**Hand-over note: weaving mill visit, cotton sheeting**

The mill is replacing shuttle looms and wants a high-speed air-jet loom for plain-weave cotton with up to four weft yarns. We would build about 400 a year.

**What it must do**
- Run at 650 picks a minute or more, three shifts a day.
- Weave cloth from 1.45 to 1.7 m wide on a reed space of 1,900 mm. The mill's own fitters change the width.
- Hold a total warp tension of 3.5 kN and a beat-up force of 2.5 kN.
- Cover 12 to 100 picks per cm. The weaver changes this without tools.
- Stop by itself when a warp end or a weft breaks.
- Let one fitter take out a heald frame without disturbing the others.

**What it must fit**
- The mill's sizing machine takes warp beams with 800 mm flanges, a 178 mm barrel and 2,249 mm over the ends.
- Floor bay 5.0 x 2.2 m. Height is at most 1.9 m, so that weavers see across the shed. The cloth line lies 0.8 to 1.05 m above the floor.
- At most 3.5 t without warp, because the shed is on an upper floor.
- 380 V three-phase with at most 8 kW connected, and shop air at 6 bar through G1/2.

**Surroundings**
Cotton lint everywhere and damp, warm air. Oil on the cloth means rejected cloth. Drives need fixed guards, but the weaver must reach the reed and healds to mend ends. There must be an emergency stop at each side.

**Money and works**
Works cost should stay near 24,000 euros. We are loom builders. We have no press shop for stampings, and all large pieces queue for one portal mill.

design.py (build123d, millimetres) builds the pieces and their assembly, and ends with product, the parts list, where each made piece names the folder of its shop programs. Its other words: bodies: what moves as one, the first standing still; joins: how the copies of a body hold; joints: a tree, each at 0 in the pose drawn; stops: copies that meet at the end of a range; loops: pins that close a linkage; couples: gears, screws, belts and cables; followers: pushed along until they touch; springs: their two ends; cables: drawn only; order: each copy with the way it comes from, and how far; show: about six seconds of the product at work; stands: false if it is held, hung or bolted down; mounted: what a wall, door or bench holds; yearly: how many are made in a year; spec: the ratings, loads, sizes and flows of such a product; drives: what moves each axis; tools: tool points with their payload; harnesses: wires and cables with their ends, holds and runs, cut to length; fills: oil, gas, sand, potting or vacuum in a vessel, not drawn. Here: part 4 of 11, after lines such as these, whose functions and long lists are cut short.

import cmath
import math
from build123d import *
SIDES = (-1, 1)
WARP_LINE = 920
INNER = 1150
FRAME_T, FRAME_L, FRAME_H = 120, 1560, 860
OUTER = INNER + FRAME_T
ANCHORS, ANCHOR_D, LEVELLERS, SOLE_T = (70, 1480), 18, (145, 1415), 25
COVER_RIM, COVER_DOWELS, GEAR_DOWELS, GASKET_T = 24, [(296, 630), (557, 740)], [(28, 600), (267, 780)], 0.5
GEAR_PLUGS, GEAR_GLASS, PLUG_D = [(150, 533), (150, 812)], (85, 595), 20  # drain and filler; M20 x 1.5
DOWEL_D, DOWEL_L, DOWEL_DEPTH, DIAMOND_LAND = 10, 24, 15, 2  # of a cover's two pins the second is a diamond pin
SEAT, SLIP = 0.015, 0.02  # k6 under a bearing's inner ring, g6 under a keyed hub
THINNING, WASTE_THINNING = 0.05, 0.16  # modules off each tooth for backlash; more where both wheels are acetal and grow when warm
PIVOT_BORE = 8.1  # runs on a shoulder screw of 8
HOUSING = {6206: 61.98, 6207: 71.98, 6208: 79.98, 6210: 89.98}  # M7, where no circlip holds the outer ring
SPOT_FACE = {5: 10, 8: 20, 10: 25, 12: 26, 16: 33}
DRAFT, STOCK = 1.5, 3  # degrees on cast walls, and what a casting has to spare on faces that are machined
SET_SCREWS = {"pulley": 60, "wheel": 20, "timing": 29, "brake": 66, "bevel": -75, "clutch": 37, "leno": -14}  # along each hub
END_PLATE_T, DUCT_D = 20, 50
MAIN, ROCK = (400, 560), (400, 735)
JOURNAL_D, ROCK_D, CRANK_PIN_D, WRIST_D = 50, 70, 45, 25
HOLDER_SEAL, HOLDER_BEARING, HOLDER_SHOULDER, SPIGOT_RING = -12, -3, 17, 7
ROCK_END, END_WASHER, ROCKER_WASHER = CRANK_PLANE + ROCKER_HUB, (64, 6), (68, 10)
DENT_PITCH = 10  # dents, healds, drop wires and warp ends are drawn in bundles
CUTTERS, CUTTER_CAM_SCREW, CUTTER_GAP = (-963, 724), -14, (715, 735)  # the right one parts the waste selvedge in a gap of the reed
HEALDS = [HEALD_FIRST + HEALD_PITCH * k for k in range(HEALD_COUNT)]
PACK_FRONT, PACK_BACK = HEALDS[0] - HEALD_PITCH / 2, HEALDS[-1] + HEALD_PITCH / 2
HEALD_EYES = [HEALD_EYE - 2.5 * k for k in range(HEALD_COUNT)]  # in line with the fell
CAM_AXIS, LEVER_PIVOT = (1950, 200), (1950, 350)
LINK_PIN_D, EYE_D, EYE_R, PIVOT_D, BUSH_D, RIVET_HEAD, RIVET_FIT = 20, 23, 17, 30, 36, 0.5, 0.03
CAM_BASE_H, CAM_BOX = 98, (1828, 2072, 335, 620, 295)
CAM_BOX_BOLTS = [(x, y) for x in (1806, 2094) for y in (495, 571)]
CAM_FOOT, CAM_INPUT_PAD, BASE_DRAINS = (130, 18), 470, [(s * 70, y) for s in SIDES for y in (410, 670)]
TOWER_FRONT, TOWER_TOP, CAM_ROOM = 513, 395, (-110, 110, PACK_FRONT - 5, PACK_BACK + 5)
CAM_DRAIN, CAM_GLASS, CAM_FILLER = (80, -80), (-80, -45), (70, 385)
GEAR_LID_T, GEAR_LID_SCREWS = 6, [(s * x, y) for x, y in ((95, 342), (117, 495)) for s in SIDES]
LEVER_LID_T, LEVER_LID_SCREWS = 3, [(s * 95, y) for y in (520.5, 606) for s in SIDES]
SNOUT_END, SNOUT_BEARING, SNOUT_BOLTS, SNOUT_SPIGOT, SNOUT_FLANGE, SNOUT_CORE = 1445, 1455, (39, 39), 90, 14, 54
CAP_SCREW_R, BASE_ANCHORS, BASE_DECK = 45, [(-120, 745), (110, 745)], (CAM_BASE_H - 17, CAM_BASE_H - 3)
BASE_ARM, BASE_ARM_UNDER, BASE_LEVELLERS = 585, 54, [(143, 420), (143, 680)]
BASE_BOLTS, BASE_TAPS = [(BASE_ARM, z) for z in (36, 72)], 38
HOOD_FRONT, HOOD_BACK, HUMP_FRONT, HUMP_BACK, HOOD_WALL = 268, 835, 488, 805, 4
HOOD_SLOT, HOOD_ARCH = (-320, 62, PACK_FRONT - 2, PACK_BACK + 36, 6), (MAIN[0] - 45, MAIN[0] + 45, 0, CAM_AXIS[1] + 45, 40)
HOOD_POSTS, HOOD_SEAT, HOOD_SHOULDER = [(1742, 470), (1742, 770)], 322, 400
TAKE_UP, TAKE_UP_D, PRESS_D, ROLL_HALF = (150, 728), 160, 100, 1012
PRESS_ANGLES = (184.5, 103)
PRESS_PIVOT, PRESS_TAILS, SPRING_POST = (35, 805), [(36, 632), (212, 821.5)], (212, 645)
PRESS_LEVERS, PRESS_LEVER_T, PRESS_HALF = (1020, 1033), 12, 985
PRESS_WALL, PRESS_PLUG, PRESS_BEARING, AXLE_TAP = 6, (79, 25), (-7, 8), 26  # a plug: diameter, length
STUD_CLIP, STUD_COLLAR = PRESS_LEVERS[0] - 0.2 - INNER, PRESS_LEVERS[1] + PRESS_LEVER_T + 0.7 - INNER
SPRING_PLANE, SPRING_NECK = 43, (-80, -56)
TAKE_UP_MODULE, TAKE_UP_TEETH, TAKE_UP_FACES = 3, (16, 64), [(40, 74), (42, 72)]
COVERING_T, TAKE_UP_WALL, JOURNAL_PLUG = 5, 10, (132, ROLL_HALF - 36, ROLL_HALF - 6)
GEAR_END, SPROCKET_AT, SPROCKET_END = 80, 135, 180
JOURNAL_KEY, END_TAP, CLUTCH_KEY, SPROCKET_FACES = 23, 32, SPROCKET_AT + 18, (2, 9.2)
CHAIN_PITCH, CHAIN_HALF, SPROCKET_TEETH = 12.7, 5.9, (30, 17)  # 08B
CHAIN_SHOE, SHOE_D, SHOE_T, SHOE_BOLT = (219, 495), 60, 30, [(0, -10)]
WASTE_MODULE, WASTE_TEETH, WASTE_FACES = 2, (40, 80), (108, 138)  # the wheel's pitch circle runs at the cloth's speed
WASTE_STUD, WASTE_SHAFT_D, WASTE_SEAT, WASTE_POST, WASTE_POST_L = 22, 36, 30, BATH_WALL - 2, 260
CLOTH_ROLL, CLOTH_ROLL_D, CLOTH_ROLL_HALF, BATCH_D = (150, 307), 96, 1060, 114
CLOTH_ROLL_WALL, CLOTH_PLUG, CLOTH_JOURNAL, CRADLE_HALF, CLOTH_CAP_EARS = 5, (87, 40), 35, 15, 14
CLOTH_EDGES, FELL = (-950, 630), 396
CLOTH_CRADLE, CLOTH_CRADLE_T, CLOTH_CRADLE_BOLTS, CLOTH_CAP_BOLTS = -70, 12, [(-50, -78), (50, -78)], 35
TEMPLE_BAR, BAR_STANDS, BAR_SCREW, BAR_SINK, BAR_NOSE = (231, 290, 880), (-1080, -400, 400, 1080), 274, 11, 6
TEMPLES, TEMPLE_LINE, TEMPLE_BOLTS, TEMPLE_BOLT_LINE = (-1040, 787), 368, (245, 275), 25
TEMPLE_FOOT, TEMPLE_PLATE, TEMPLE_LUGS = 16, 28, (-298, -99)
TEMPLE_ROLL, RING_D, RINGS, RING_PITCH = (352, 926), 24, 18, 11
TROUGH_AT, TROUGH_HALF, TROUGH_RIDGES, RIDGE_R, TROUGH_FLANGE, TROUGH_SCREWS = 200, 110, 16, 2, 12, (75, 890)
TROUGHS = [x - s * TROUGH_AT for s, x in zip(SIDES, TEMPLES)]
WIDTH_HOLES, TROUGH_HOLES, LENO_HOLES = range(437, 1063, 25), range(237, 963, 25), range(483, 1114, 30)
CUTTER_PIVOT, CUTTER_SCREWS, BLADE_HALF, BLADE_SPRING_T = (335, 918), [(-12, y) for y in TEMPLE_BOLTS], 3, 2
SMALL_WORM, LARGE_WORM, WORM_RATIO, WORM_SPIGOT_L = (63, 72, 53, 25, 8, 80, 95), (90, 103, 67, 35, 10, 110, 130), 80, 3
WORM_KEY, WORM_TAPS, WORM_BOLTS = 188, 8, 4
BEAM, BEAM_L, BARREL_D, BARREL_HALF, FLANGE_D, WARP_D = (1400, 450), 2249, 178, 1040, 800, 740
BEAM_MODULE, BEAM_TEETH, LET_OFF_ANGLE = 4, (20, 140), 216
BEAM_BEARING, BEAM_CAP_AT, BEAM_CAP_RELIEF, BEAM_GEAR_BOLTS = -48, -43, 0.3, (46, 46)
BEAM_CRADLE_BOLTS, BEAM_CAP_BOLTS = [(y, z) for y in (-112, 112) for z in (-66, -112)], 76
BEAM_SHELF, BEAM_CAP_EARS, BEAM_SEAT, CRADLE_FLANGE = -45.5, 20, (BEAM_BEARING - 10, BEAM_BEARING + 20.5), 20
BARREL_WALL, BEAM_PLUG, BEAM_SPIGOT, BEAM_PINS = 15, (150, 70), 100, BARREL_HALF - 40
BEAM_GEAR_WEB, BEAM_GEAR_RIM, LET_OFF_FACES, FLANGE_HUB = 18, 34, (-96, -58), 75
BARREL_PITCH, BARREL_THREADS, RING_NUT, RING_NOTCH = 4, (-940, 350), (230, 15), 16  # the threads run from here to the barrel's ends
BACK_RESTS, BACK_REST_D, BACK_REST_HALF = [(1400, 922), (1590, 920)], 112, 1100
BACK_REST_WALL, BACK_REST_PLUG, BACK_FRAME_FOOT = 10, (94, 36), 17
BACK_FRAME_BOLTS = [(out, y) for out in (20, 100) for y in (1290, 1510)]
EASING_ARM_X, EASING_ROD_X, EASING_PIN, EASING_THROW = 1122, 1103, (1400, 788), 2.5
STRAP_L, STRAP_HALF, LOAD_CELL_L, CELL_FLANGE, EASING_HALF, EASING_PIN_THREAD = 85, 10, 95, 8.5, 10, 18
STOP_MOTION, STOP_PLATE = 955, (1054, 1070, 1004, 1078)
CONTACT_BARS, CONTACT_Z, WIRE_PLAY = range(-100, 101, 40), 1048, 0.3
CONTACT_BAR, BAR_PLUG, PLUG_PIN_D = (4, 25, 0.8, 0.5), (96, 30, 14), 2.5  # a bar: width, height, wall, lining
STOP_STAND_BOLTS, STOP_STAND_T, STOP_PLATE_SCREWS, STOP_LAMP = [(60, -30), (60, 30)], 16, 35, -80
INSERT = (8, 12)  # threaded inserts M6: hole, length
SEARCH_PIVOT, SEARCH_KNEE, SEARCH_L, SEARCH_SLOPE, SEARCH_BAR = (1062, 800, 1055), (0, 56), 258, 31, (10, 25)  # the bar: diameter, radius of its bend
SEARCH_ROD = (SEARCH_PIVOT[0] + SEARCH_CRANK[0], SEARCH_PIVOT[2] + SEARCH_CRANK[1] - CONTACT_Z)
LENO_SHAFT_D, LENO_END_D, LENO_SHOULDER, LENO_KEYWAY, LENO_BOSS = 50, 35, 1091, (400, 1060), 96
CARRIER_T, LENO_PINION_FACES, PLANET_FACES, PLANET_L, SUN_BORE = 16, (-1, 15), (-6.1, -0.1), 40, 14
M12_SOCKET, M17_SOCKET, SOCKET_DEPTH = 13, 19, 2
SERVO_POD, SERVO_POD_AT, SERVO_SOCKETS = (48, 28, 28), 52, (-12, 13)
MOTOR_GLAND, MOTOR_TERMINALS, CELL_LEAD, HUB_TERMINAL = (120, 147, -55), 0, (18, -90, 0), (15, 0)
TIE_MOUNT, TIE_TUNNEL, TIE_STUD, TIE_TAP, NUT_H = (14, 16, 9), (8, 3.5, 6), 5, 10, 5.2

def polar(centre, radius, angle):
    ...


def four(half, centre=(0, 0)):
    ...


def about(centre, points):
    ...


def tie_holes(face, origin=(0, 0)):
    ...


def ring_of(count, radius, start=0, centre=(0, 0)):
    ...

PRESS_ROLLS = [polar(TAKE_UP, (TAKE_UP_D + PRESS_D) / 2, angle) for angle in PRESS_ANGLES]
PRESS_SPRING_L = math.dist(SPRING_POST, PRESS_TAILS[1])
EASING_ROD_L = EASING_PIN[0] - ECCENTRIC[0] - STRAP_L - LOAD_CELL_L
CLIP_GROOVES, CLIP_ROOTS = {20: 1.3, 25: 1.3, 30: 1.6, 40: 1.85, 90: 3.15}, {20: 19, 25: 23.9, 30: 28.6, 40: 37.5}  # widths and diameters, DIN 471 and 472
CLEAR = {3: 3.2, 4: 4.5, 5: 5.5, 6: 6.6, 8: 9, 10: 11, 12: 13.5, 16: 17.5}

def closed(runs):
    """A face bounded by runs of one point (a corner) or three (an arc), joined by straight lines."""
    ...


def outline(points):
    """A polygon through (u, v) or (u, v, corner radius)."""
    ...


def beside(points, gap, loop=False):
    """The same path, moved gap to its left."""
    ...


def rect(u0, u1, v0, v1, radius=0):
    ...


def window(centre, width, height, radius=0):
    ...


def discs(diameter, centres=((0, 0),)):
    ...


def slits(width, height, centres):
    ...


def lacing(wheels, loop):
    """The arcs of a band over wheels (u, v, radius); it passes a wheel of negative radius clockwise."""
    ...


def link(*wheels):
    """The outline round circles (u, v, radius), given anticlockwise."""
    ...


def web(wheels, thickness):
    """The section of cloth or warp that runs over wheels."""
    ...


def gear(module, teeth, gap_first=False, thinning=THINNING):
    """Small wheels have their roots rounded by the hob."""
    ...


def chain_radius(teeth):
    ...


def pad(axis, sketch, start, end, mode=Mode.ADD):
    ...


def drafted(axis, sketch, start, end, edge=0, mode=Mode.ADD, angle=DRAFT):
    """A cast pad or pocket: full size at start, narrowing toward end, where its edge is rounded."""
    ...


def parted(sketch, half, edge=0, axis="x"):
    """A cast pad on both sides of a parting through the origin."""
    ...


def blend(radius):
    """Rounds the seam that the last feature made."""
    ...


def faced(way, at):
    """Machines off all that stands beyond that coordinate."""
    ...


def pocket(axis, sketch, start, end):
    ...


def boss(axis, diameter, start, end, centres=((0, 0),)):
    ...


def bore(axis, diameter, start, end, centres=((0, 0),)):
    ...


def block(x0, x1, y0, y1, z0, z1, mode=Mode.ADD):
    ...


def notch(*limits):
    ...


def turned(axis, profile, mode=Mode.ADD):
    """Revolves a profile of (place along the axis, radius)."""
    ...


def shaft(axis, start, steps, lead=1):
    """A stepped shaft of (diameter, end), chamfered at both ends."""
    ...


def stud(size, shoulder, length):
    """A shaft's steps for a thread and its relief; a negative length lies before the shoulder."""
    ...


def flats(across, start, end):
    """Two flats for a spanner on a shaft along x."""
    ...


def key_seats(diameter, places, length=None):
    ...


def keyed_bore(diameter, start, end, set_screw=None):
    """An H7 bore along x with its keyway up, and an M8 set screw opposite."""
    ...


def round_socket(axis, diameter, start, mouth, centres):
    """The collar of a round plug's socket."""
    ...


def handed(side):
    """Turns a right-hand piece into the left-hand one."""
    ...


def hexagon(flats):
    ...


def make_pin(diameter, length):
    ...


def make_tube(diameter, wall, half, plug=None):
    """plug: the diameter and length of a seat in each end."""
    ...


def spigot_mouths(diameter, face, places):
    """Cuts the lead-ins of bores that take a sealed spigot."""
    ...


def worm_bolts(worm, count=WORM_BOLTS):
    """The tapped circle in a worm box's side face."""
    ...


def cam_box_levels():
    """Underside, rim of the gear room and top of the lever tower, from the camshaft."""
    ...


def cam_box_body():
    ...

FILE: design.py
def cam_room(mode):
    """The cored room of the cams, with a boss on each side of the levers."""
    floor, _, top = cam_box_levels()
    with BuildPart() as room:
        pad("z", rect(*CAM_ROOM, 4), floor + 10, top + STOCK)
        fillet(room.edges().group_by(Axis.Z)[0], 3)
        for start, end in ((CAM_ROOM[2], PACK_FRONT + STOCK), (PACK_BACK - STOCK, CAM_ROOM[3])):
            bore("y", 44, start, end, [(0, LEVER_PIVOT[1] - CAM_AXIS[1])])
    add(room.part, mode=mode)


def make_cam_box():
    """Oil trough: the bevel pair in front, cams and levers in the tower behind; origin on the camshaft, y as in the loom."""
    x0, (y0, y1), (floor, rim, top) = CAM_BOX[0] - CAM_AXIS[0], CAM_BOX[2:4], cam_box_levels()
    pivot, bolts = LEVER_PIVOT[1] - CAM_AXIS[1], about((-CAM_AXIS[0], 0), CAM_BOX_BOLTS)
    with BuildPart() as part:
        cam_box_body()
        cam_room(Mode.SUBTRACT)
        block(-200, 200, y0, y1, floor, top, Mode.INTERSECT)
        notch(-200, 200, y0, TOWER_FRONT - 4, rim, top)
        notch(-200, x0, y0, CAM_INPUT_PAD, floor, top)
        notch(-25, 25, PACK_FRONT, PACK_BACK, pivot - 25, top)
        bore("y", HOUSING[6207], y0, y1)  # housing seats 6207
        bore("y", PIVOT_D, TOWER_FRONT - 5, y1, [(0, pivot)])
        bore("z", 8, pivot, top, [(0, PACK_BACK + 15)])
        bore("x", SNOUT_SPIGOT, x0, x0 + 20, [(MAIN[0], 0)])
        spigot_mouths(SNOUT_SPIGOT, x0, [(MAIN[0], 0)])
        bore("x", 8, x0, x0 + 20, four(SNOUT_BOLTS, (MAIN[0], 0)))
        for start in (y0, y1 - 18):
            bore("y", 6, start, start + 18, ring_of(4, CAP_SCREW_R, 45))
        bore("y", PLUG_D, PACK_BACK, y1, [CAM_DRAIN, CAM_GLASS])
        bore("y", 18, TOWER_FRONT - 25, PACK_FRONT, [CAM_DRAIN])  # both rooms share their oil
        bore("z", 6, rim - 16, rim, GEAR_LID_SCREWS)
        bore("z", 6, top - 18, top, LEVER_LID_SCREWS)
        for s in SIDES:
            notch(s * CAM_FOOT[0], s * 200, y0, y1, floor + CAM_FOOT[1], 0)
        bore("z", CLEAR[12], floor, 0, bolts)
    return part.part


def make_cam_box_cap():
    """z = 0 on the box."""
    with BuildPart() as part:
        turned("z", [(2, 0), (2, 31), (0.1, 31), (0.1, 35.9), (GASKET_T, 35.9), (GASKET_T, 53), (7, 53), (8, 52), (8, 0)])
        bore("z", CLEAR[6], 0, 8, ring_of(4, CAP_SCREW_R, 45))
    return part.part


def make_cap_gasket():
    with BuildPart() as part:
        boss("z", 106, 0, GASKET_T)
        bore("z", 73, 0, GASKET_T)
        bore("z", 7, 0, GASKET_T, ring_of(4, CAP_SCREW_R, 45))
    return part.part


def gear_lid(thickness):
    pad("z", rect(-126, 126, CAM_BOX[2] - 2, TOWER_FRONT - 4.5, 4), 0, thickness)
    bore("z", CLEAR[6], 0, thickness, GEAR_LID_SCREWS)


def make_gear_lid():
    with BuildPart() as part:
        gear_lid(GEAR_LID_T)
        bore("z", PLUG_D, 0, GEAR_LID_T, [CAM_FILLER])
    return part.part


def make_lid_gasket():
    with BuildPart() as part:
        gear_lid(GASKET_T)
        pocket("z", rect(*CAM_ROOM[:2], CAM_BOX[2] + 14, TOWER_FRONT - 12, 12), 0, GASKET_T)
    return part.part


def make_lever_lid():
    """Splash guard; it slides on from the front, round the levers."""
    front, back = TOWER_FRONT, CAM_BOX[3]
    with BuildPart() as part:
        pad("z", outline([(-122, front, 4), (122, front, 4), (122, back, 4), (62, back, 2), (62, PACK_FRONT, 3), (-62, PACK_FRONT, 3), (-62, back, 2), (-122, back, 4)]), 0, LEVER_LID_T)
        bore("z", CLEAR[6], 0, LEVER_LID_T, LEVER_LID_SCREWS)
    return part.part


def cam_base_casting():
    """Parted at the deck's underside."""
    bolts, posts = (about((-CAM_AXIS[0], 0), places) for places in (CAM_BOX_BOLTS, HOOD_POSTS))
    (under, deck), end = BASE_DECK, OUTER - CAM_AXIS[0]
    for plan in (rect(-205, 176, 366, 800, 10), rect(-224, -180, 350, 810, 8), rect(-68, -50, 354, 806, 6), rect(146, 183, 350, 810, 8), rect(end - STOCK - 2, end + 50, BASE_ARM - 48, BASE_ARM + 48, 6)):
        drafted("z", plan, under, deck, 4)
        drafted("z", plan, under, 0, angle=1)
    for level, edge in ((deck, 4), (BASE_ARM_UNDER, 0)):
        drafted("z", rect(end + 20, -190, BASE_ARM - 45, BASE_ARM + 45, 6), under, level, edge)
    for x0, x1 in ((-196, -14), (-4, 158)):
        drafted("z", rect(x0, x1, 380, 786, 14), 0, under, 6, Mode.SUBTRACT)
    drafted("z", rect(end + 56, -230, BASE_ARM - 28, BASE_ARM + 28, 14), BASE_ARM_UNDER, under, 6, Mode.SUBTRACT)
    drafted("z", discs(44, bolts + BASE_ANCHORS), under, 0)
    blend(3)
    drafted("z", discs(44, bolts + BASE_ANCHORS + BASE_LEVELLERS), deck, CAM_BASE_H + STOCK, angle=10)
    drafted("z", discs(24, posts), deck - 4, CAM_BASE_H + STOCK, angle=5)


def make_cam_base():
    """Ribbed plinth: its arm is bolted to the side frame, and it is then levelled and anchored; x = 0 under the camshaft."""
    bolts, posts = (about((-CAM_AXIS[0], 0), places) for places in (CAM_BOX_BOLTS, HOOD_POSTS))
    with BuildPart() as part:
        cam_base_casting()
        faced("+z", CAM_BASE_H)
        faced("-x", OUTER - CAM_AXIS[0])
        bore("x", 16, OUTER - CAM_AXIS[0], OUTER - CAM_AXIS[0] + BASE_TAPS, BASE_BOLTS)
        bore("z", 16, 0, CAM_BASE_H, BASE_LEVELLERS)
        bore("z", 12, CAM_BASE_H - 30, CAM_BASE_H, bolts)
        bore("z", 10, CAM_BASE_H - 30, CAM_BASE_H, posts)
        bore("z", ANCHOR_D, 0, CAM_BASE_H, BASE_ANCHORS)
        bore("z", 8, 0, CAM_BASE_H, BASE_DRAINS)  # spilt oil runs off the deck
    return part.part


def hood_form(inset):
    """The hood's outside, or with inset its inside: a wide skirt and a hump over the levers."""
    low = CAM_BASE_H - 60
    skirt = [(-266, low), (258, low), (253, 215, 110), (174, HOOD_SEAT + 16, 130), (-140, HOOD_SEAT, 40), (-184, HOOD_SHOULDER, 26), (-244, HOOD_SHOULDER, 26)]
    skirt_across = [(HOOD_FRONT - 4, low - 20), (HOOD_BACK + 4, low - 20), (HOOD_BACK - 18, 420), (HOOD_FRONT + 18, 420)]
    hump = [(-198, 250), (178, 250), (153, 435, 50), (62, 500, 120), (-12, 516, 90), (-190, 385, 32)]
    hump_across = [(HUMP_FRONT - 8, 230), (HUMP_BACK + 4, 230), (HUMP_BACK - 12, 540), (HUMP_FRONT + 8, 540)]
    tiers = []
    for along, across in ((skirt, skirt_across), (hump, hump_across)):
        with BuildPart() as tier:
            pad("y", outline(beside(along, inset, loop=True)), 200, 900)
            pad("x", outline(beside(across, inset, loop=True)), -300, 300, Mode.INTERSECT)
            ends = tier.faces().sort_by(Axis.Y)
            fillet([edge for face in (ends[0], ends[-1]) for edge in face.edges().sort_by(Axis.Z)[1:]], 22 - inset)
        tiers.append(tier.part)
    with BuildPart() as form:
        for tier in tiers:
            add(tier)
        blend(8 + inset)
    return form.part


def make_cam_hood():
    """Thermoformed; x = 0 over the camshaft."""
    with BuildPart() as part:
        add(hood_form(0))
        add(hood_form(HOOD_WALL), mode=Mode.SUBTRACT)
        notch(-300, 300, 200, 900, 0, CAM_BASE_H)
        pocket("z", rect(*HOOD_SLOT), 0, 600)  # levers and pull rods
        pocket("x", rect(*HOOD_ARCH), -300, -220)  # input shaft
        bore("z", CLEAR[6], 300, 600, about((-CAM_AXIS[0], 0), HOOD_POSTS))
    return part.part


# ---------------------------------------------------------------- take-up

def make_worm_case(worm, servo):
    """x = 0 on the side face that is bolted on; the worm stands upright at y = its centre distance."""
    distance, half, middle, hollow, screw, spigot, _ = worm
    top = half + 30
    with BuildPart() as part:
        pad("x", rect(-half, distance + 36, -half, half, 30), 0, 2 * middle)
        boss("x", spigot - SLIP, -WORM_SPIGOT_L, 2 * middle + WORM_SPIGOT_L)
        boss("z", servo[0] * 0.7, 0, top, [(middle, distance)])
        pad("z", window((middle, distance), servo[0], servo[0], 6), top - 16, top)
        bore("x", hollow + 20.1, -WORM_SPIGOT_L, 2 * middle + WORM_SPIGOT_L)
        bore("x", 2 * distance - servo[3] - 11, middle - 20.1, middle + 20.1)
        bore("z", servo[3] + 12.5, -half + 10, top, [(middle, distance)])
        bore("z", servo[2], top - 4, top, [(middle, distance)])
        bore("z", servo[6], top - 16, top, ring_of(4, servo[1] / 2, 45, (middle, distance)))
        for start in (0, 2 * (middle - screw)):
            bore("x", screw, start, start + 2 * screw, worm_bolts(worm, WORM_TAPS))
    return part.part


def make_worm_wheel(worm, servo):
    distance, _, middle, hollow, *_ = worm
    with BuildPart() as part:
        boss("x", 2 * distance - servo[3] - 12.05, middle - 20, middle + 20)
        boss("x", hollow + 20, -WORM_SPIGOT_L, 2 * middle + WORM_SPIGOT_L)
        keyed_bore(hollow, -WORM_SPIGOT_L, 2 * middle + WORM_SPIGOT_L)
    return part.part


def make_worm(worm, servo):
    """z = 0 on the servo's flange."""
    with BuildPart() as part:
        boss("z", servo[3] + 12, -2 * worm[1] - 19.5, -6)
        bore("z", servo[3], -servo[4] - 2, 0)
        notch(0, servo[3] / 2 + 2.8, -3, 3, -servo[4] - 2, 0)
    return part.part


def servo_sockets(servo, face):
    """The mouths of the power and the encoder socket; they lie on that side in y and look the other way in z."""
    return [(x, face * (servo[0] / 2 + SERVO_POD[1] / 2), servo[5] - SERVO_POD_AT - face * (SERVO_POD[2] / 2 + 6)) for x in SERVO_SOCKETS]


def make_servo(servo, face):
    flange, circle, spigot, shaft_d, _, length, screw = servo
    with BuildPart() as part:
        pad("z", window((0, 0), flange, flange, 6), 0, 10)
        pad("z", window((0, 0), flange, flange, 6), 10, length - 30)
        bore("z", 3.4 * screw, 10, length, ring_of(4, circle / 2 + 4, 45))
        shaft("z", length - 32, [(flange * 0.75, length)], 2)
        boss("z", spigot, -3, 0)
        bore("z", shaft_d + 0.5, -3, 30)
        bore("z", shaft_d + 10.5, 9.8, 30)
        bore("z", CLEAR[screw], 0, 10, ring_of(4, circle / 2, 45))
        pad("y", window((0, length - SERVO_POD_AT), *SERVO_POD[::2], 4), face * flange / 2, face * (flange / 2 + SERVO_POD[1]))
        for diameter, (x, y, mouth) in zip((M17_SOCKET, M12_SOCKET), servo_sockets(servo, face)):
            round_socket("z", diameter, length - SERVO_POD_AT, mouth, [(x, y)])
    return part.part


def make_servo_shaft(servo):
    with BuildPart() as part:
        shaft("z", -servo[4], [(servo[3], 10), (servo[3] + 10, 29.8)])
        block(0, servo[3] / 2 + 2.5, -3, 3, 3 - servo[4], -8)  # its key
    return part.part


def make_take_up_roll():
    """The tube, bored at both ends for its journals."""
    plug, depth, _ = JOURNAL_PLUG
    with BuildPart() as part:
        boss("x", TAKE_UP_D - 2 * COVERING_T - 0.1, -ROLL_HALF, ROLL_HALF)
        bore("x", TAKE_UP_D - 2 * (COVERING_T + TAKE_UP_WALL), -ROLL_HALF, ROLL_HALF)
        for s in SIDES:
            bore("x", plug, s * depth, s * ROLL_HALF)
    return part.part


def make_take_up_covering():
    return make_tube(TAKE_UP_D, COVERING_T, ROLL_HALF)


def make_take_up_journal(end):
    """Welded into the roll's tube; x = 0 at the frame's inner face."""
    plug, inside, outside = JOURNAL_PLUG
    with BuildPart() as part:
        shaft("x", inside - INNER, [(plug - 0.1, outside - INNER), (60, -END_PLATE_T), (JOURNAL_D + SEAT, HOLDER_SHOULDER), (JOURNAL_D - SLIP, end)])  # shaft seat 6210
        key_seats(JOURNAL_D, [end - JOURNAL_KEY])
        bore("x", 12, end - END_TAP, end)
    return part.part


def make_take_up_wheel():
    with BuildPart() as part:
        pad("x", gear(TAKE_UP_MODULE, TAKE_UP_TEETH[1]), *TAKE_UP_FACES[1])
        shaft("x", HOLDER_SHOULDER, [(62, 30), (84, GEAR_END)])
        keyed_bore(JOURNAL_D, HOLDER_SHOULDER, GEAR_END)
    return part.part


def make_take_up_pinion():
    with BuildPart() as part:
        shaft("x", 10, [(20 + SEAT, 23), (27, 100), (25 - SLIP, 244)])  # shaft seat 6204
        pad("x", gear(TAKE_UP_MODULE, TAKE_UP_TEETH[0], gap_first=True), *TAKE_UP_FACES[0])
        key_seats(25, [WORM_KEY])
    return part.part


def sprocket_teeth(teeth):
    """08B teeth: roller seats and rounded flanks."""
    radius, runs = chain_radius(teeth), []
    for k in range(teeth):
        angle = 360 * k / teeth
        seat = [polar(polar((0, 0), radius, angle), 4.35, angle + turn) for turn in (242, 180, 118)]
        flanks = [[polar((0, 0), radius + rise, angle + s * share * 360 / teeth) for rise, share in ((0.2, 0.385), (2.5, 0.435))] for s in SIDES]
        runs += [[*flanks[0][::-1], seat[0]], seat, [seat[-1], *flanks[1]]]
    pad("x", closed(runs), *SPROCKET_FACES)


def make_sprocket():
    with BuildPart() as part:
        sprocket_teeth(SPROCKET_TEETH[0])
        boss("x", 80, 0, SPROCKET_END - SPROCKET_AT)
        keyed_bore(JOURNAL_D, 0, SPROCKET_END - SPROCKET_AT)
    return part.part


def make_slip_clutch():
    with BuildPart() as part:
        sprocket_teeth(SPROCKET_TEETH[1])
        shaft("x", -15, [(32, -12), (52, 18), (64, 28), (46, 45)])
        keyed_bore(25, -15, 45, SET_SCREWS["clutch"])
    return part.part


def make_chain():
    """Roller chain as a band that straddles the teeth"""
    def round_both(extra):
        return link(*[(*at, chain_radius(teeth) + extra) for at, teeth in zip((TAKE_UP, CLOTH_ROLL), SPROCKET_TEETH)], (*CHAIN_SHOE, extra - CHAIN_HALF - SHOE_D / 2))

    with BuildPart() as part:
        pad("x", round_both(CHAIN_HALF), -0.5, 11.7)
        pocket("x", round_both(-CHAIN_HALF), -0.5, 11.7)
        pocket("x", round_both(2.55), 1.7, 9.5)
    return part.part


def make_chain_shoe():
    """Turned about its off-centre bolt, it takes up the chain's slack."""
    with BuildPart() as part:
        shaft("x", 0, [(SHOE_D, SHOE_T)])
        bore("x", CLEAR[10], 0, SHOE_T, SHOE_BOLT)
    return part.part


def make_waste_shaft():
    """Screws into the take-up roll's journal at x = 0, where its collar holds the sprocket."""
    with BuildPart() as part:
        shaft("x", -WASTE_STUD, [*stud(12, 0, -WASTE_STUD), END_WASHER, (WASTE_SHAFT_D, WASTE_FACES[0]), (WASTE_SEAT + 0.09, WASTE_FACES[1])])
        flats(30, 50, 70)
    return part.part


def make_waste_wheel():
    """With its pinion it draws the waste selvedge off between the teeth."""
    with BuildPart() as part:
        pad("x", gear(WASTE_MODULE, WASTE_TEETH[1], thinning=WASTE_THINNING), *WASTE_FACES)
        bore("x", WASTE_SEAT, *WASTE_FACES)
    return part.part


def make_waste_pinion():
    with BuildPart() as part:
        pad("x", gear(WASTE_MODULE, WASTE_TEETH[0], gap_first=True, thinning=WASTE_THINNING), 0.2, PLANET_L - 0.2)
        bore("x", PIVOT_BORE, 0, PLANET_L)
    return part.part


def make_winder_shaft():
    with BuildPart() as part:
        shaft("x", -46, [(56, -3), (32, 0), (25 + SEAT, FRAME_T), (25 - SLIP, SPROCKET_END)])  # shaft seats 6205
        notch(-46, -22, -7.1, 7.1, -30, 30)  # takes the cloth roll's tang
        key_seats(25, [CLUTCH_KEY])
    return part.part


def make_cloth_roll_end():
    end = CLOTH_ROLL_HALF - INNER
    with BuildPart() as part:
        shaft("x", end - CLOTH_PLUG[1], [(CLOTH_PLUG[0] + 0.08, end), (CLOTH_ROLL_D, end + 4.5), (CLOTH_JOURNAL - 0.1, -24)])
        flats(14, -48, -24)  # the tang that the winder drives
    return part.part


def cloth_cradle_casting():
    near, far, top = CLOTH_CRADLE + CRADLE_HALF, CLOTH_CRADLE - CRADLE_HALF - STOCK - 1, STOCK + 1
    parted(rect(-15, STOCK + 2, -98, -30, 3), 70, axis="y")
    parted(outline([(-5, -38), (near, -38, 6), (near, top, 2), (far, top, 2), (far, -62, 12), (-5, -62)]), 46, axis="y")
    blend(3)


def make_cloth_cradle():
    with BuildPart() as part:
        cloth_cradle_casting()
        for way, at in (("+x", 0), ("-x", CLOTH_CRADLE - CRADLE_HALF), ("+z", 0)):
            faced(way, at)
        bore("x", CLOTH_JOURNAL, CLOTH_CRADLE - CRADLE_HALF, 0)
        bore("x", CLEAR[10], -CLOTH_CRADLE_T, 0, CLOTH_CRADLE_BOLTS)
        bore("x", SPOT_FACE[10], -30, -CLOTH_CRADLE_T, CLOTH_CRADLE_BOLTS)
        bore("z", 8, -22, 0, [(CLOTH_CRADLE, s * CLOTH_CAP_BOLTS) for s in SIDES])
    return part.part


def cloth_cap_casting():
    half = [(47, -STOCK), (47, CLOTH_CAP_EARS + 2, 2), (22, CLOTH_CAP_EARS + 2, 3), (22, 27, 7)]
    parted(outline(half + [(-y, *rest) for y, *rest in half[::-1]]), CRADLE_HALF - 2)


def make_cloth_cap():
    screws = [(0, s * CLOTH_CAP_BOLTS) for s in SIDES]
    with BuildPart() as part:
        cloth_cap_casting()
        faced("-z", 0)
        bore("x", CLOTH_JOURNAL, -CRADLE_HALF, CRADLE_HALF)
        bore("z", CLEAR[8], 0, CLOTH_CAP_EARS, screws)
        bore("z", SPOT_FACE[8], CLOTH_CAP_EARS, 30, screws)
    return part.part


def make_press_roll_end():
    """x = 0 at the tube's end."""
    (plug, depth), (floor, mouth), face, seat = PRESS_PLUG, PRESS_BEARING, ROLL_HALF - PRESS_HALF, 25.95  # housing seat 6205
    with BuildPart() as part:
        turned("x", [(-depth, 22), (-depth, plug / 2 - 1), (1 - depth, plug / 2 + 0.05), (0, plug / 2 + 0.05), (0, PRESS_D / 2), (face, PRESS_D / 2, 2), (face, 41), (mouth, 41, 2), (mouth, seat), (floor, seat), (floor, 22)])
    return part.part


def make_axle(half):
    shoulder, clip = (PRESS_HALF + x for x in PRESS_BEARING)
    steps = [(30, shoulder), (25 + SEAT, clip), (CLIP_ROOTS[25], clip + CLIP_GROOVES[25]), (25 - SLIP, half)]  # shaft seat 6205, DIN 471 groove
    with BuildPart() as part:
        shaft("x", -1, steps)
        bore("x", 10, half, half - AXLE_TAP)
        mirror(about=Plane.YZ)
    return part.part


def make_press_lever(which):
    """Lower (0) or upper (1); origin on the pivot."""
    roll, tail = about((-PRESS_PIVOT[0], -PRESS_PIVOT[1]), [PRESS_ROLLS[which], PRESS_TAILS[which]])
    with BuildPart() as part:
        pad("x", link((0, 0, 20), (*roll, 25)), 0, PRESS_LEVER_T)
        pad("x", link((*roll, 25), (*tail, 15)), 0, PRESS_LEVER_T)
        bore("x", 20, 0, PRESS_LEVER_T)
        bore("x", CLEAR[10], 0, PRESS_LEVER_T, [roll])
        bore("x", 10 if which else CLEAR[10], 0, PRESS_LEVER_T, [tail])
    return part.part


def make_press_stud():
    with BuildPart() as part:
        shaft("x", STUD_CLIP - 5, [(19.95, STUD_CLIP - CLIP_GROOVES[20]), (CLIP_ROOTS[20], STUD_CLIP), (19.95, STUD_COLLAR), (36, 0), *stud(16, 0, 24)])  # DIN 471 groove
        flats(30, -40, -20)
    return part.part


def make_spring_post():
    with BuildPart() as part:
        shaft("x", SPRING_NECK[0] - 4, [(14, SPRING_NECK[0]), (10, SPRING_NECK[1]), (20, 0), *stud(12, 0, 20)])
        flats(17, -30, -15)
    return part.part


def make_spring_pin():
    with BuildPart() as part:
        shaft("x", -24, [*stud(10, 0, -24), (16, SPRING_PLANE - 4), (10, SPRING_PLANE + 4), (14, SPRING_PLANE + 8)])
        flats(13, 10, 24)
    return part.part


def make_press_spring():
    """Extension spring; its eyes lie on pins at z = 0 and at the fitted length."""
    eyes = [(0, 3), (0, PRESS_SPRING_L - 3)]
    with BuildPart() as part:
        boss("z", 24, 22, PRESS_SPRING_L - 22)
        bore("z", 16, 26, PRESS_SPRING_L - 26)
        bore("z", 10, 22, PRESS_SPRING_L - 22)
        for (_, z), way in zip(eyes, (1, -1)):
            pad("x", link((0, z, 12), (0, z + way * 12, 11)), -2, 2)
        bore("x", 16, -2, 2, eyes)
    return part.part

def make_temple_bar():
    """The cloth turns down over its nose; origin on its top front edge."""
    front, back, under = TEMPLE_BAR
    stands = [(x, BAR_SCREW - front) for x in BAR_STANDS]
    with BuildPart() as part:
        pad("x", outline([(0, under - WARP_LINE, 2), (back - front, under - WARP_LINE, 2), (back - front, 0, 2), (0, 0, BAR_NOSE)]), -1110, 1110)
        bore("z", CLEAR[10], under - WARP_LINE, 0, stands)
        bore("z", 18, -BAR_SINK, 0, stands)
        bore("z", 8, -20, 0, [(x, y - front) for x in (TEMPLES[0] + TEMPLE_BOLT_LINE, CUTTERS[0] + CUTTER_SCREWS[0][0], *WIDTH_HOLES) for y in TEMPLE_BOLTS])
        bore("y", 8, back - front - 16, back - front, [(x, TROUGH_SCREWS[1] - WARP_LINE) for x in (*[TROUGHS[0] + s * TROUGH_SCREWS[0] for s in SIDES], *TROUGH_HOLES)])
    return part.part


def temple_casting():
    drafted("z", rect(-50, 0, -137, -28, 4), -STOCK, TEMPLE_FOOT + 2)
    drafted("z", rect(-49, -1, -79, -29, 4), -STOCK, TEMPLE_PLATE)
    drafted("z", rect(-48, -2, -78, 12, 10), TEMPLE_PLATE, 74, 6)
    drafted("z", outline([(-36, -53), (-36, 11), (-320, 11, 4), (-320, -26, 4)]), TEMPLE_PLATE, TEMPLE_PLATE + 8, 2)
    with BuildPart() as rib:
        drafted("z", rect(-316, -40, -22, -8), TEMPLE_PLATE, 72)
        pad("y", outline([(-40, TEMPLE_PLATE), (-40, 66), (-265, 62, 20), (-314, 34), (-314, TEMPLE_PLATE)]), -30, 0, Mode.INTERSECT)
    with BuildPart() as gussets:
        for x in (-125, -225):
            drafted("z", rect(x - 5, x + 5, -34, -15), TEMPLE_PLATE, 60)
        pad("x", outline([(-15, 34), (-15, 60), (-20, 60), (-33, 34)]), -300, 0, Mode.INTERSECT)
    add([rib.part, gussets.part])
    y, z = TEMPLE_ROLL[0] - TEMPLE_LINE, TEMPLE_ROLL[1] - WARP_LINE
    for s, x in zip(SIDES, TEMPLE_LUGS):
        pad("x", outline([(y - 10.5, TEMPLE_PLATE), (y - 9.5, z - 10, 9), (y + 9.5, z - 10, 9), (y + 10.5, TEMPLE_PLATE)]), x - s * 2, x + s * 10)


def make_temple_bracket(side):
    """Reaches in over the cloth and holds the ring roll down in its trough; x = 0 at its outer end, z = 0 on the bar."""
    bolts, y = [(-TEMPLE_BOLT_LINE, y - TEMPLE_LINE) for y in TEMPLE_BOLTS], TEMPLE_ROLL[0] - TEMPLE_LINE
    with BuildPart() as part:
        temple_casting()
        notch(-60, 10, -150, -20, -10, 0)
        notch(*TEMPLE_LUGS, y - 15, y + 15, -10, TEMPLE_PLATE - 1)
        bore("x", 10, -320, -85, [(y, TEMPLE_ROLL[1] - WARP_LINE)])
        bore("z", CLEAR[8], 0, TEMPLE_FOOT, bolts)
        bore("z", SPOT_FACE[8], TEMPLE_FOOT, TEMPLE_PLATE, bolts)
        handed(side)
    return part.part


def make_temple_roll():
    """Its inclined, pinned rings are drawn as one sleeve"""
    length, rim = RINGS * RING_PITCH, RING_D / 2
    rings = [(x + run, r) for x in range(0, length, RING_PITCH) for run, r in ((1, 10.5), (2, rim), (RING_PITCH - 2, rim), (RING_PITCH - 1, 10.5))]
    with BuildPart() as part:
        turned("x", [(0, 5.05), (0, 10.5), *rings, (length, 10.5), (length, 5.05)])
    return part.part


def make_temple_trough():
    """Its two ridges wrap the cloth round the rings and carry the fell; y and z as in the loom."""
    (y, z), (_, back, under), wall = TEMPLE_ROLL, TEMPLE_BAR, TROUGH_RIDGES - RIDGE_R
    rear, floor = y + TROUGH_RIDGES + RIDGE_R, z - RING_D / 2 - 2
    hollow = [(y + wall, WARP_LINE, RIDGE_R), (y + wall, floor, 5), (y - wall, floor, 5), (y - wall, WARP_LINE, RIDGE_R)]
    with BuildPart() as part:
        pad("x", outline([(back, under, 1), (back + TROUGH_FLANGE, under, 1), (back + TROUGH_FLANGE, floor - 8, 4), (rear, floor - 6, 5), (rear, WARP_LINE, RIDGE_R), *hollow, (back, WARP_LINE, 1)]), -TROUGH_HALF, TROUGH_HALF)
        bore("y", CLEAR[8], back, back + TROUGH_FLANGE, [(s * TROUGH_SCREWS[0], TROUGH_SCREWS[1]) for s in SIDES])
    return part.part


def make_temple_spindle():
    return make_pin(10.03, TEMPLE_LUGS[1] - TEMPLE_LUGS[0] + 20)


def make_cloth():
    """From the fell under the temples, over their bar, round the take-up and press rolls and down to the batch."""
    upper = polar(PRESS_ROLLS[1], 1.3, PRESS_ANGLES[1])
    path = [(FELL, WARP_LINE + 0.55, 0), (TEMPLE_BAR[0] + BAR_NOSE, WARP_LINE - BAR_NOSE, BAR_NOSE + 0.55), (*TAKE_UP, -TAKE_UP_D / 2 - 0.55), (*upper, PRESS_D / 2 + 0.55), (*PRESS_ROLLS[0], PRESS_D / 2 + 0.55), (*polar(CLOTH_ROLL, BATCH_D / 2 + 0.55, 32), 0)]
    front, rear = ((TEMPLE_ROLL[0] + s * TROUGH_RIDGES, WARP_LINE - RIDGE_R, RIDGE_R + 0.55) for s in SIDES)
    between = [x - s * TROUGH_HALF for s, x in zip(SIDES, TROUGHS)]
    with BuildPart() as part:
        pad("x", web(path, 1), *between)
        for limits in zip(between, CLOTH_EDGES):
            pad("x", web([path[0], rear, (*TEMPLE_ROLL, -RING_D / 2 - 0.55), front, *path[1:]], 1), *limits)
    return part.part


# ---------------------------------------------------------------- let-off, stop motion and leno

WARP_PATH = [(*polar(BEAM, WARP_D / 2 + 0.35, 30), 0), *[(*at, BACK_REST_D / 2 + 0.35) for at in BACK_RESTS[::-1]], (HEALDS[-1], HEALD_EYES[-1] + 10, -10), (FELL, WARP_LINE + 0.55, 0)]


def warp_height(y):
    """Between the back rest and the healds."""
    *_, over, under, _ = lacing(WARP_PATH, False)
    (y0, z0), (y1, z1) = over[-1], under[0]
    return z0 + (z1 - z0) * (y - y0) / (y1 - y0)


def make_warp():
    """From the beam over the back rest and through drop wires, healds and reed to the fell."""
    with BuildPart() as part:
        pad("x", web(WARP_PATH, 0.6), *CLOTH_EDGES)
        pocket("z", slits(6, 900, [(x, FELL + 400) for x in range(CLOTH_EDGES[0], CLOTH_EDGES[1] + 1, DENT_PITCH)]), HEALD_EYES[-1] - 10, 1000)
    return part.part


def beam_end_casting():
    end, tip, plug = BARREL_HALF - INNER, BEAM_L / 2 - INNER + STOCK, BEAM_PLUG[0] / 2 + STOCK
    mouth, rim = end - BEAM_PLUG[1] - STOCK, BARREL_D / 2 + STOCK
    turned("x", [(mouth, 58), (mouth, plug), (end - STOCK, plug + 2, 3), (end - STOCK, rim), (end + 18, rim + 1), (end + 18, 54, 3), (end + 38, 53), (end + 38, 35, 3), (tip, 33), (tip, 0), (end - 15, 0), (end - 15, 54, 6)])


def make_beam_end():
    """x = 0 at the frame's inner face."""
    end = BARREL_HALF - INNER
    with BuildPart() as turning:
        shaft("x", end - BEAM_PLUG[1], [(BEAM_PLUG[0] + 0.08, end), (BARREL_D, end + 15), (BEAM_SPIGOT - SLIP, end + 35), (60, BEAM_BEARING), (JOURNAL_D + SEAT, BEAM_L / 2 - INNER)])  # shaft seat 6210
    with BuildPart() as part:
        beam_end_casting()
        add(turning.part, mode=Mode.INTERSECT)
        bore("x", 12, end - 15, end + 15, four(BEAM_GEAR_BOLTS))
        for s in SIDES:
            bore("z", DOWEL_D, s * BARREL_D / 2, s * 40, [(BEAM_PINS - INNER, 0)])
    return part.part


def make_beam_barrel():
    with BuildPart() as part:
        add(make_tube(BARREL_D, BARREL_WALL, BARREL_HALF, BEAM_PLUG))
        bore("z", DOWEL_D, -BARREL_D, BARREL_D, [(s * BEAM_PINS, 0) for s in SIDES])
    return part.part


def beam_flange_casting():
    hole, rim = BARREL_D / 2 - STOCK, FLANGE_D / 2 + STOCK
    turned("x", [(-5, 0), (-5, rim + 1), (12, rim), (30, 120, 8), (FLANGE_HUB + STOCK, 116, 3), (FLANGE_HUB + STOCK, hole), (15, hole - 3, 8), (15, 0)])  # the riser stands on the closed middle


def make_beam_flange():
    """Screwed along the barrel to the warp's width; x = 0 on the face toward the warp."""
    with BuildPart() as part:
        beam_flange_casting()
        turned("x", [(0, BARREL_D / 2), (0, FLANGE_D / 2 - 3), (3, FLANGE_D / 2), (FLANGE_HUB, FLANGE_D / 2), (FLANGE_HUB, BARREL_D / 2)], Mode.INTERSECT)
    return part.part


def make_ring_nut():
    """Locks a beam flange; notched for a hook spanner."""
    diameter, thickness = RING_NUT
    with BuildPart() as part:
        boss("x", diameter, 0, thickness)
        bore("x", BARREL_D, 0, thickness)
        bore("x", RING_NOTCH, 0, thickness, ring_of(4, diameter / 2))
    return part.part


def beam_gear_casting():
    hole, rim, top = BEAM_SPIGOT / 2 - STOCK, BEAM_MODULE * (BEAM_TEETH[1] + 2) / 2 + STOCK, BEAM_GEAR_RIM + STOCK + 1
    turned("x", [(-4, hole - 1), (-4, rim + 1), (top, rim), (top, 251), (BEAM_GEAR_WEB - 2, 249, 6), (BEAM_GEAR_WEB - 2, 92, 4), (BEAM_GEAR_WEB + STOCK, 86), (BEAM_GEAR_WEB + STOCK, hole)])
    for place in ring_of(6, 175):
        drafted("x", discs(90, [place]), BEAM_GEAR_WEB, -5, mode=Mode.SUBTRACT)


def make_beam_gear():
    with BuildPart() as part:
        beam_gear_casting()
        pad("x", gear(BEAM_MODULE, BEAM_TEETH[1]), 0, BEAM_GEAR_RIM, Mode.INTERSECT)
        bore("x", 200, BEAM_GEAR_WEB, BEAM_GEAR_RIM)
        bore("x", BEAM_SPIGOT, 0, BEAM_GEAR_WEB)
        bore("x", CLEAR[12], 0, BEAM_GEAR_WEB, four(BEAM_GEAR_BOLTS))
    return part.part


def make_let_off_pinion():
    with BuildPart() as part:
        shaft("x", LET_OFF_FACES[0] - 1, [(60, -END_PLATE_T), (JOURNAL_D + SEAT, 30), (35 - SLIP, 256)])  # shaft seat 6210
        pad("x", gear(BEAM_MODULE, BEAM_TEETH[0], gap_first=True), *LET_OFF_FACES)
        key_seats(35, [WORM_KEY])
    return part.part


def beam_cradle_casting():
    top, shelf = STOCK + 2, BEAM_SHELF + STOCK + 2
    drafted("x", rect(-135, 135, -135, BEAM_SHELF, 14), STOCK, -CRADLE_FLANGE - 2)
    drafted("x", outline([(-93, top, 3), (-93, -85, 10), (-50, -128, 10), (50, -128, 10), (93, -85, 10), (93, shelf, 3), (-40, shelf, 39), (-40, top, 3)]), STOCK, BEAM_SEAT[0] - STOCK)
    blend(2)


def make_beam_cradle(side):
    """The beam's bearing rolls in over the shelf, along a ridge that also takes its thrust."""
    with BuildPart() as part:
        beam_cradle_casting()
        faced("+x", 0)
        faced("-x", BEAM_SEAT[0])
        bore("x", 90, *BEAM_SEAT)  # housing seat 6210
        pocket("x", outline([(-100, 10), (-100, 0), (0, 0), (0, -45), (10, BEAM_SHELF), (100, BEAM_SHELF), (100, 10)]), *BEAM_SEAT)
        bore("x", CLEAR[16], -CRADLE_FLANGE, 0, BEAM_CRADLE_BOLTS)
        bore("x", SPOT_FACE[16], BEAM_SEAT[0], -CRADLE_FLANGE, BEAM_CRADLE_BOLTS)
        for s, top in zip(SIDES, (0, BEAM_SHELF)):
            bore("z", 12, top - 30, top, [(BEAM_CAP_AT, s * BEAM_CAP_BOLTS)])
        handed(side)
    return part.part


def beam_cap_casting():
    front, rear = BEAM_CAP_EARS + 2, BEAM_SHELF + BEAM_CAP_EARS + 2
    parted(outline([(-92, -STOCK), (-41, -STOCK), (-41, 41, 40), (49, 41, 45), (49, BEAM_SHELF - STOCK), (92, BEAM_SHELF - STOCK), (92, rear, 2), (60, rear, 3), (60, 58, 50), (-60, 58, 32), (-60, front, 3), (-92, front, 2)]), 14)


def make_beam_cap():
    """Its rear leg stands on the shelf over which the beam rolls in; the front foot is relieved, so that its bolt clamps the bearing."""
    with BuildPart() as part:
        beam_cap_casting()
        faced("-z", BEAM_SHELF)
        notch(-20, 20, -100, 0, -10, BEAM_CAP_RELIEF)
        bore("x", 90, -20, 20)  # housing seat 6210
        for s, foot in zip(SIDES, (0, BEAM_SHELF)):
            bore("z", CLEAR[12], foot, foot + BEAM_CAP_EARS, [(0, s * BEAM_CAP_BOLTS)])
            bore("z", SPOT_FACE[12], foot + BEAM_CAP_EARS, 60, [(0, s * BEAM_CAP_BOLTS)])
    return part.part


def back_rest_casting():
    low = -STOCK - 2
    parted(outline([(1260, 10), (1520, low), (1660, low, 25), (1660, 165, 25), (1520, 178, 40), (1285, 162, 25)]), 20, 3)
    parted(rect(1255, 1545, low - 1, BACK_FRAME_FOOT + STOCK + 1, 3), FRAME_T / 2)
    blend(3)
    for s in SIDES:
        drafted("x", outline([(1465, 40, 8), (1635, 40, 8), (1635, 145, 8), (1450, 150, 8)]), s * 21, s * 8, 3, Mode.SUBTRACT)
        drafted("x", discs(74, about((0, -FRAME_H), BACK_RESTS[:1])), s * FRAME_T / 2, 0, mode=Mode.SUBTRACT)


def make_back_rest_frame():
    """Bolted on top of the side frame; x = 0 in its middle, z = 0 on its foot."""
    bolts = about((-FRAME_T / 2, 0), BACK_FRAME_BOLTS)
    with BuildPart() as part:
        back_rest_casting()
        faced("-z", 0)
        bore("x", HOUSING[6208], -FRAME_T, FRAME_T, about((0, -FRAME_H), BACK_RESTS[:1]))  # housing seat 6208
        bore("z", CLEAR[16], 0, BACK_FRAME_FOOT, bolts)
        bore("z", SPOT_FACE[16], BACK_FRAME_FOOT, 40, bolts)
    return part.part


def make_back_rest_journal(bearing_at):
    end, clip = BACK_REST_HALF - INNER, bearing_at + 9
    with BuildPart() as part:
        shaft("x", end - BACK_REST_PLUG[1], [(BACK_REST_PLUG[0] - SLIP, end - 6), (62, end), (49.95, bearing_at - 9), (40 + SEAT, clip), (CLIP_ROOTS[40], clip + CLIP_GROOVES[40]), (40 - SLIP, clip + 6)])  # shaft seat 6208, DIN 471 groove
    return part.part


def make_easing_arm():
    """Swings on the guide roll's journal and carries the tension roll."""
    roll, pin = about((-BACK_RESTS[0][0], -BACK_RESTS[0][1]), [BACK_RESTS[1], EASING_PIN])
    with BuildPart() as part:
        pad("x", link((0, 0, 44), (*pin, 18), (70, -95, -40), (*roll, 54)), -EASING_HALF, EASING_HALF)
        for diameter, place in ((56, (0, 0)), (HOUSING[6208], roll), (12, pin)):  # housing seat 6208; M12
            bore("x", diameter, -EASING_HALF, EASING_HALF, [place])
    return part.part


def make_easing_eccentric():
    """Throw upward; it fills the way from the leno shaft's shoulder to its bearing, and so holds the shaft endwise."""
    start, end = LENO_SHOULDER - EASING_ROD_X, INNER - EASING_ROD_X - 0.1
    with BuildPart() as part:
        boss("x", JOURNAL_D + SEAT, start, STRAP_HALF, [(0, EASING_THROW)])  # shaft seat 6210
        boss("x", 57, STRAP_HALF, end - 2)
        boss("x", 47, end - 2, end)
        keyed_bore(LENO_END_D, start, end)
    return part.part


def strap_casting():
    parted(link((0, 0, 57), (STRAP_L, -10, 3), (STRAP_L, 10, 3)), STRAP_HALF + STOCK)
    for s in SIDES:
        drafted("x", discs(84), s * (STRAP_HALF + STOCK), 0, mode=Mode.SUBTRACT)


def make_easing_strap():
    with BuildPart() as part:
        strap_casting()
        for way, at in (("+y", STRAP_L), ("-x", -STRAP_HALF), ("+x", STRAP_HALF)):
            faced(way, at)
        bore("x", HOUSING[6210], -STRAP_HALF, STRAP_HALF)  # housing seat 6210
        bore("y", 12, STRAP_L - 24, STRAP_L)
    return part.part


def make_easing_rod():
    with BuildPart() as part:
        shaft("x", -18, [*stud(12, 0, -18), (16, EASING_ROD_L), *stud(12, EASING_ROD_L, 18)])
        flats(13, 30, 50)
    return part.part


def make_load_cell():
    """Its eye comes with a bush, whose flange lies toward the easing arm."""
    with BuildPart() as part:
        shaft("y", -LOAD_CELL_L, [(30, -40)], 2)
        pad("x", link((-42, 0, 8), (0, 0, 15)), -6, 6)
        boss("x", 22, 6, CELL_FLANGE)
        bore("x", 16.1, -6, CELL_FLANGE)
        bore("y", 12, -LOAD_CELL_L, 22 - LOAD_CELL_L)
        pad("y", window((CELL_LEAD[0], 0), 10, 10, 2), CELL_LEAD[1], CELL_LEAD[1] + 26)  # its lead leaves along the rod
    return part.part


def make_easing_pin():
    """Shoulder screw 16 x 16, so that the load cell can be changed in the loom."""
    with BuildPart() as part:
        shaft("z", -EASING_PIN_THREAD, [(12, 0), (16, 16), (24, 27)], 0.5)
        pocket("z", hexagon(8), 21, 27)
    return part.part


def stop_stand_casting():
    inside, top, spare = STOP_PLATE[0] - INNER - 4, STOP_PLATE[2] - FRAME_H, STOCK + 1
    foot, under = STOP_STAND_T + STOCK, top - STOP_STAND_T - STOCK
    parted(outline([(0, -spare), (85, -spare), (85, foot, 3), (22, foot, 8), (22, top + spare, 20), (inside, top + spare), (inside, under, 3), (0, under, 8)]), 50, axis="y")


def make_stop_stand():
    top, screws = STOP_PLATE[2] - FRAME_H, [(SEARCH_PIVOT[0] - INNER, s * STOP_PLATE_SCREWS) for s in SIDES]
    with BuildPart() as part:
        stop_stand_casting()
        faced("-z", 0)
        faced("+z", top)
        bore("z", CLEAR[10], 0, STOP_STAND_T, STOP_STAND_BOLTS)
        bore("z", SPOT_FACE[10], STOP_STAND_T, 30, STOP_STAND_BOLTS)
        bore("z", CLEAR[8], top - STOP_STAND_T, top, screws)
        bore("z", SPOT_FACE[8], 0, top - STOP_STAND_T, screws)
    return part.part


def make_stop_plate():
    """Insulating holder of the six contact bars; x = 0 in its middle, z = 0 underneath."""
    pivot, half = SEARCH_PIVOT[2] - STOP_PLATE[2], STOP_MOTION - SEARCH_PIVOT[1]
    with BuildPart() as part:
        pad("x", rect(-half, half, 0, STOP_PLATE[3] - STOP_PLATE[2], 4), -8, 8)
        for y in CONTACT_BARS:
            pocket("x", window((y, CONTACT_Z - STOP_PLATE[2]), 4.4, 28, 1.6), -8, 0)
        bore("x", PLUG_PIN_D, 0, 8, [(y, CONTACT_Z - STOP_PLATE[2]) for y in CONTACT_BARS])
        bore("z", 8, 0, 24, [(0, s * STOP_PLATE_SCREWS) for s in SIDES] + [(0, STOP_LAMP)])
        bore("y", INSERT[0], -half, INSERT[1] + 2 - half, [(0, pivot)])
        bore("y", 3.9, -half, 10 - half, [(0, pivot - 15)])
        bore("z", 6, 0, TIE_TAP, tie_holes("stop plate", (SEARCH_PIVOT[0], STOP_MOTION)))
    return part.part


def make_contact_bar(inset, wall):
    """The outer electrode, or its insulating lining: a channel with closed ends, cut down over the warp."""
    end, side, top = SEARCH_PIVOT[0] - inset, CONTACT_BAR[0] / 2 - inset, CONTACT_BAR[1] / 2
    with BuildPart() as part:
        block(-end, end, -side, side, inset - top, top)
        notch(wall - end, end - wall, wall - side, side - wall, inset + wall - top, top)
        notch(-1000, 1000, -side, side, 8 + inset, top)
        bore("y", 13, -3, 3, about(SEARCH_ROD, [(1.5, -2)]))  # the search rod swings clear in it
    return part.part


def make_bar_plug():
    """Its three sprung pins pass through the stop plate and press on the bars' ends, at x = 0."""
    width, height, depth = BAR_PLUG
    with BuildPart() as part:
        pad("x", window((0, 0), width, height, 4), 8, 8 + depth)
        fillet(part.faces().sort_by(Axis.X)[-1].edges(), 2)
        boss("x", PLUG_PIN_D + 0.05, 0, 8, [(k * CONTACT_BARS.step, 0) for k in (-1, 0, 1)])
    return part.part
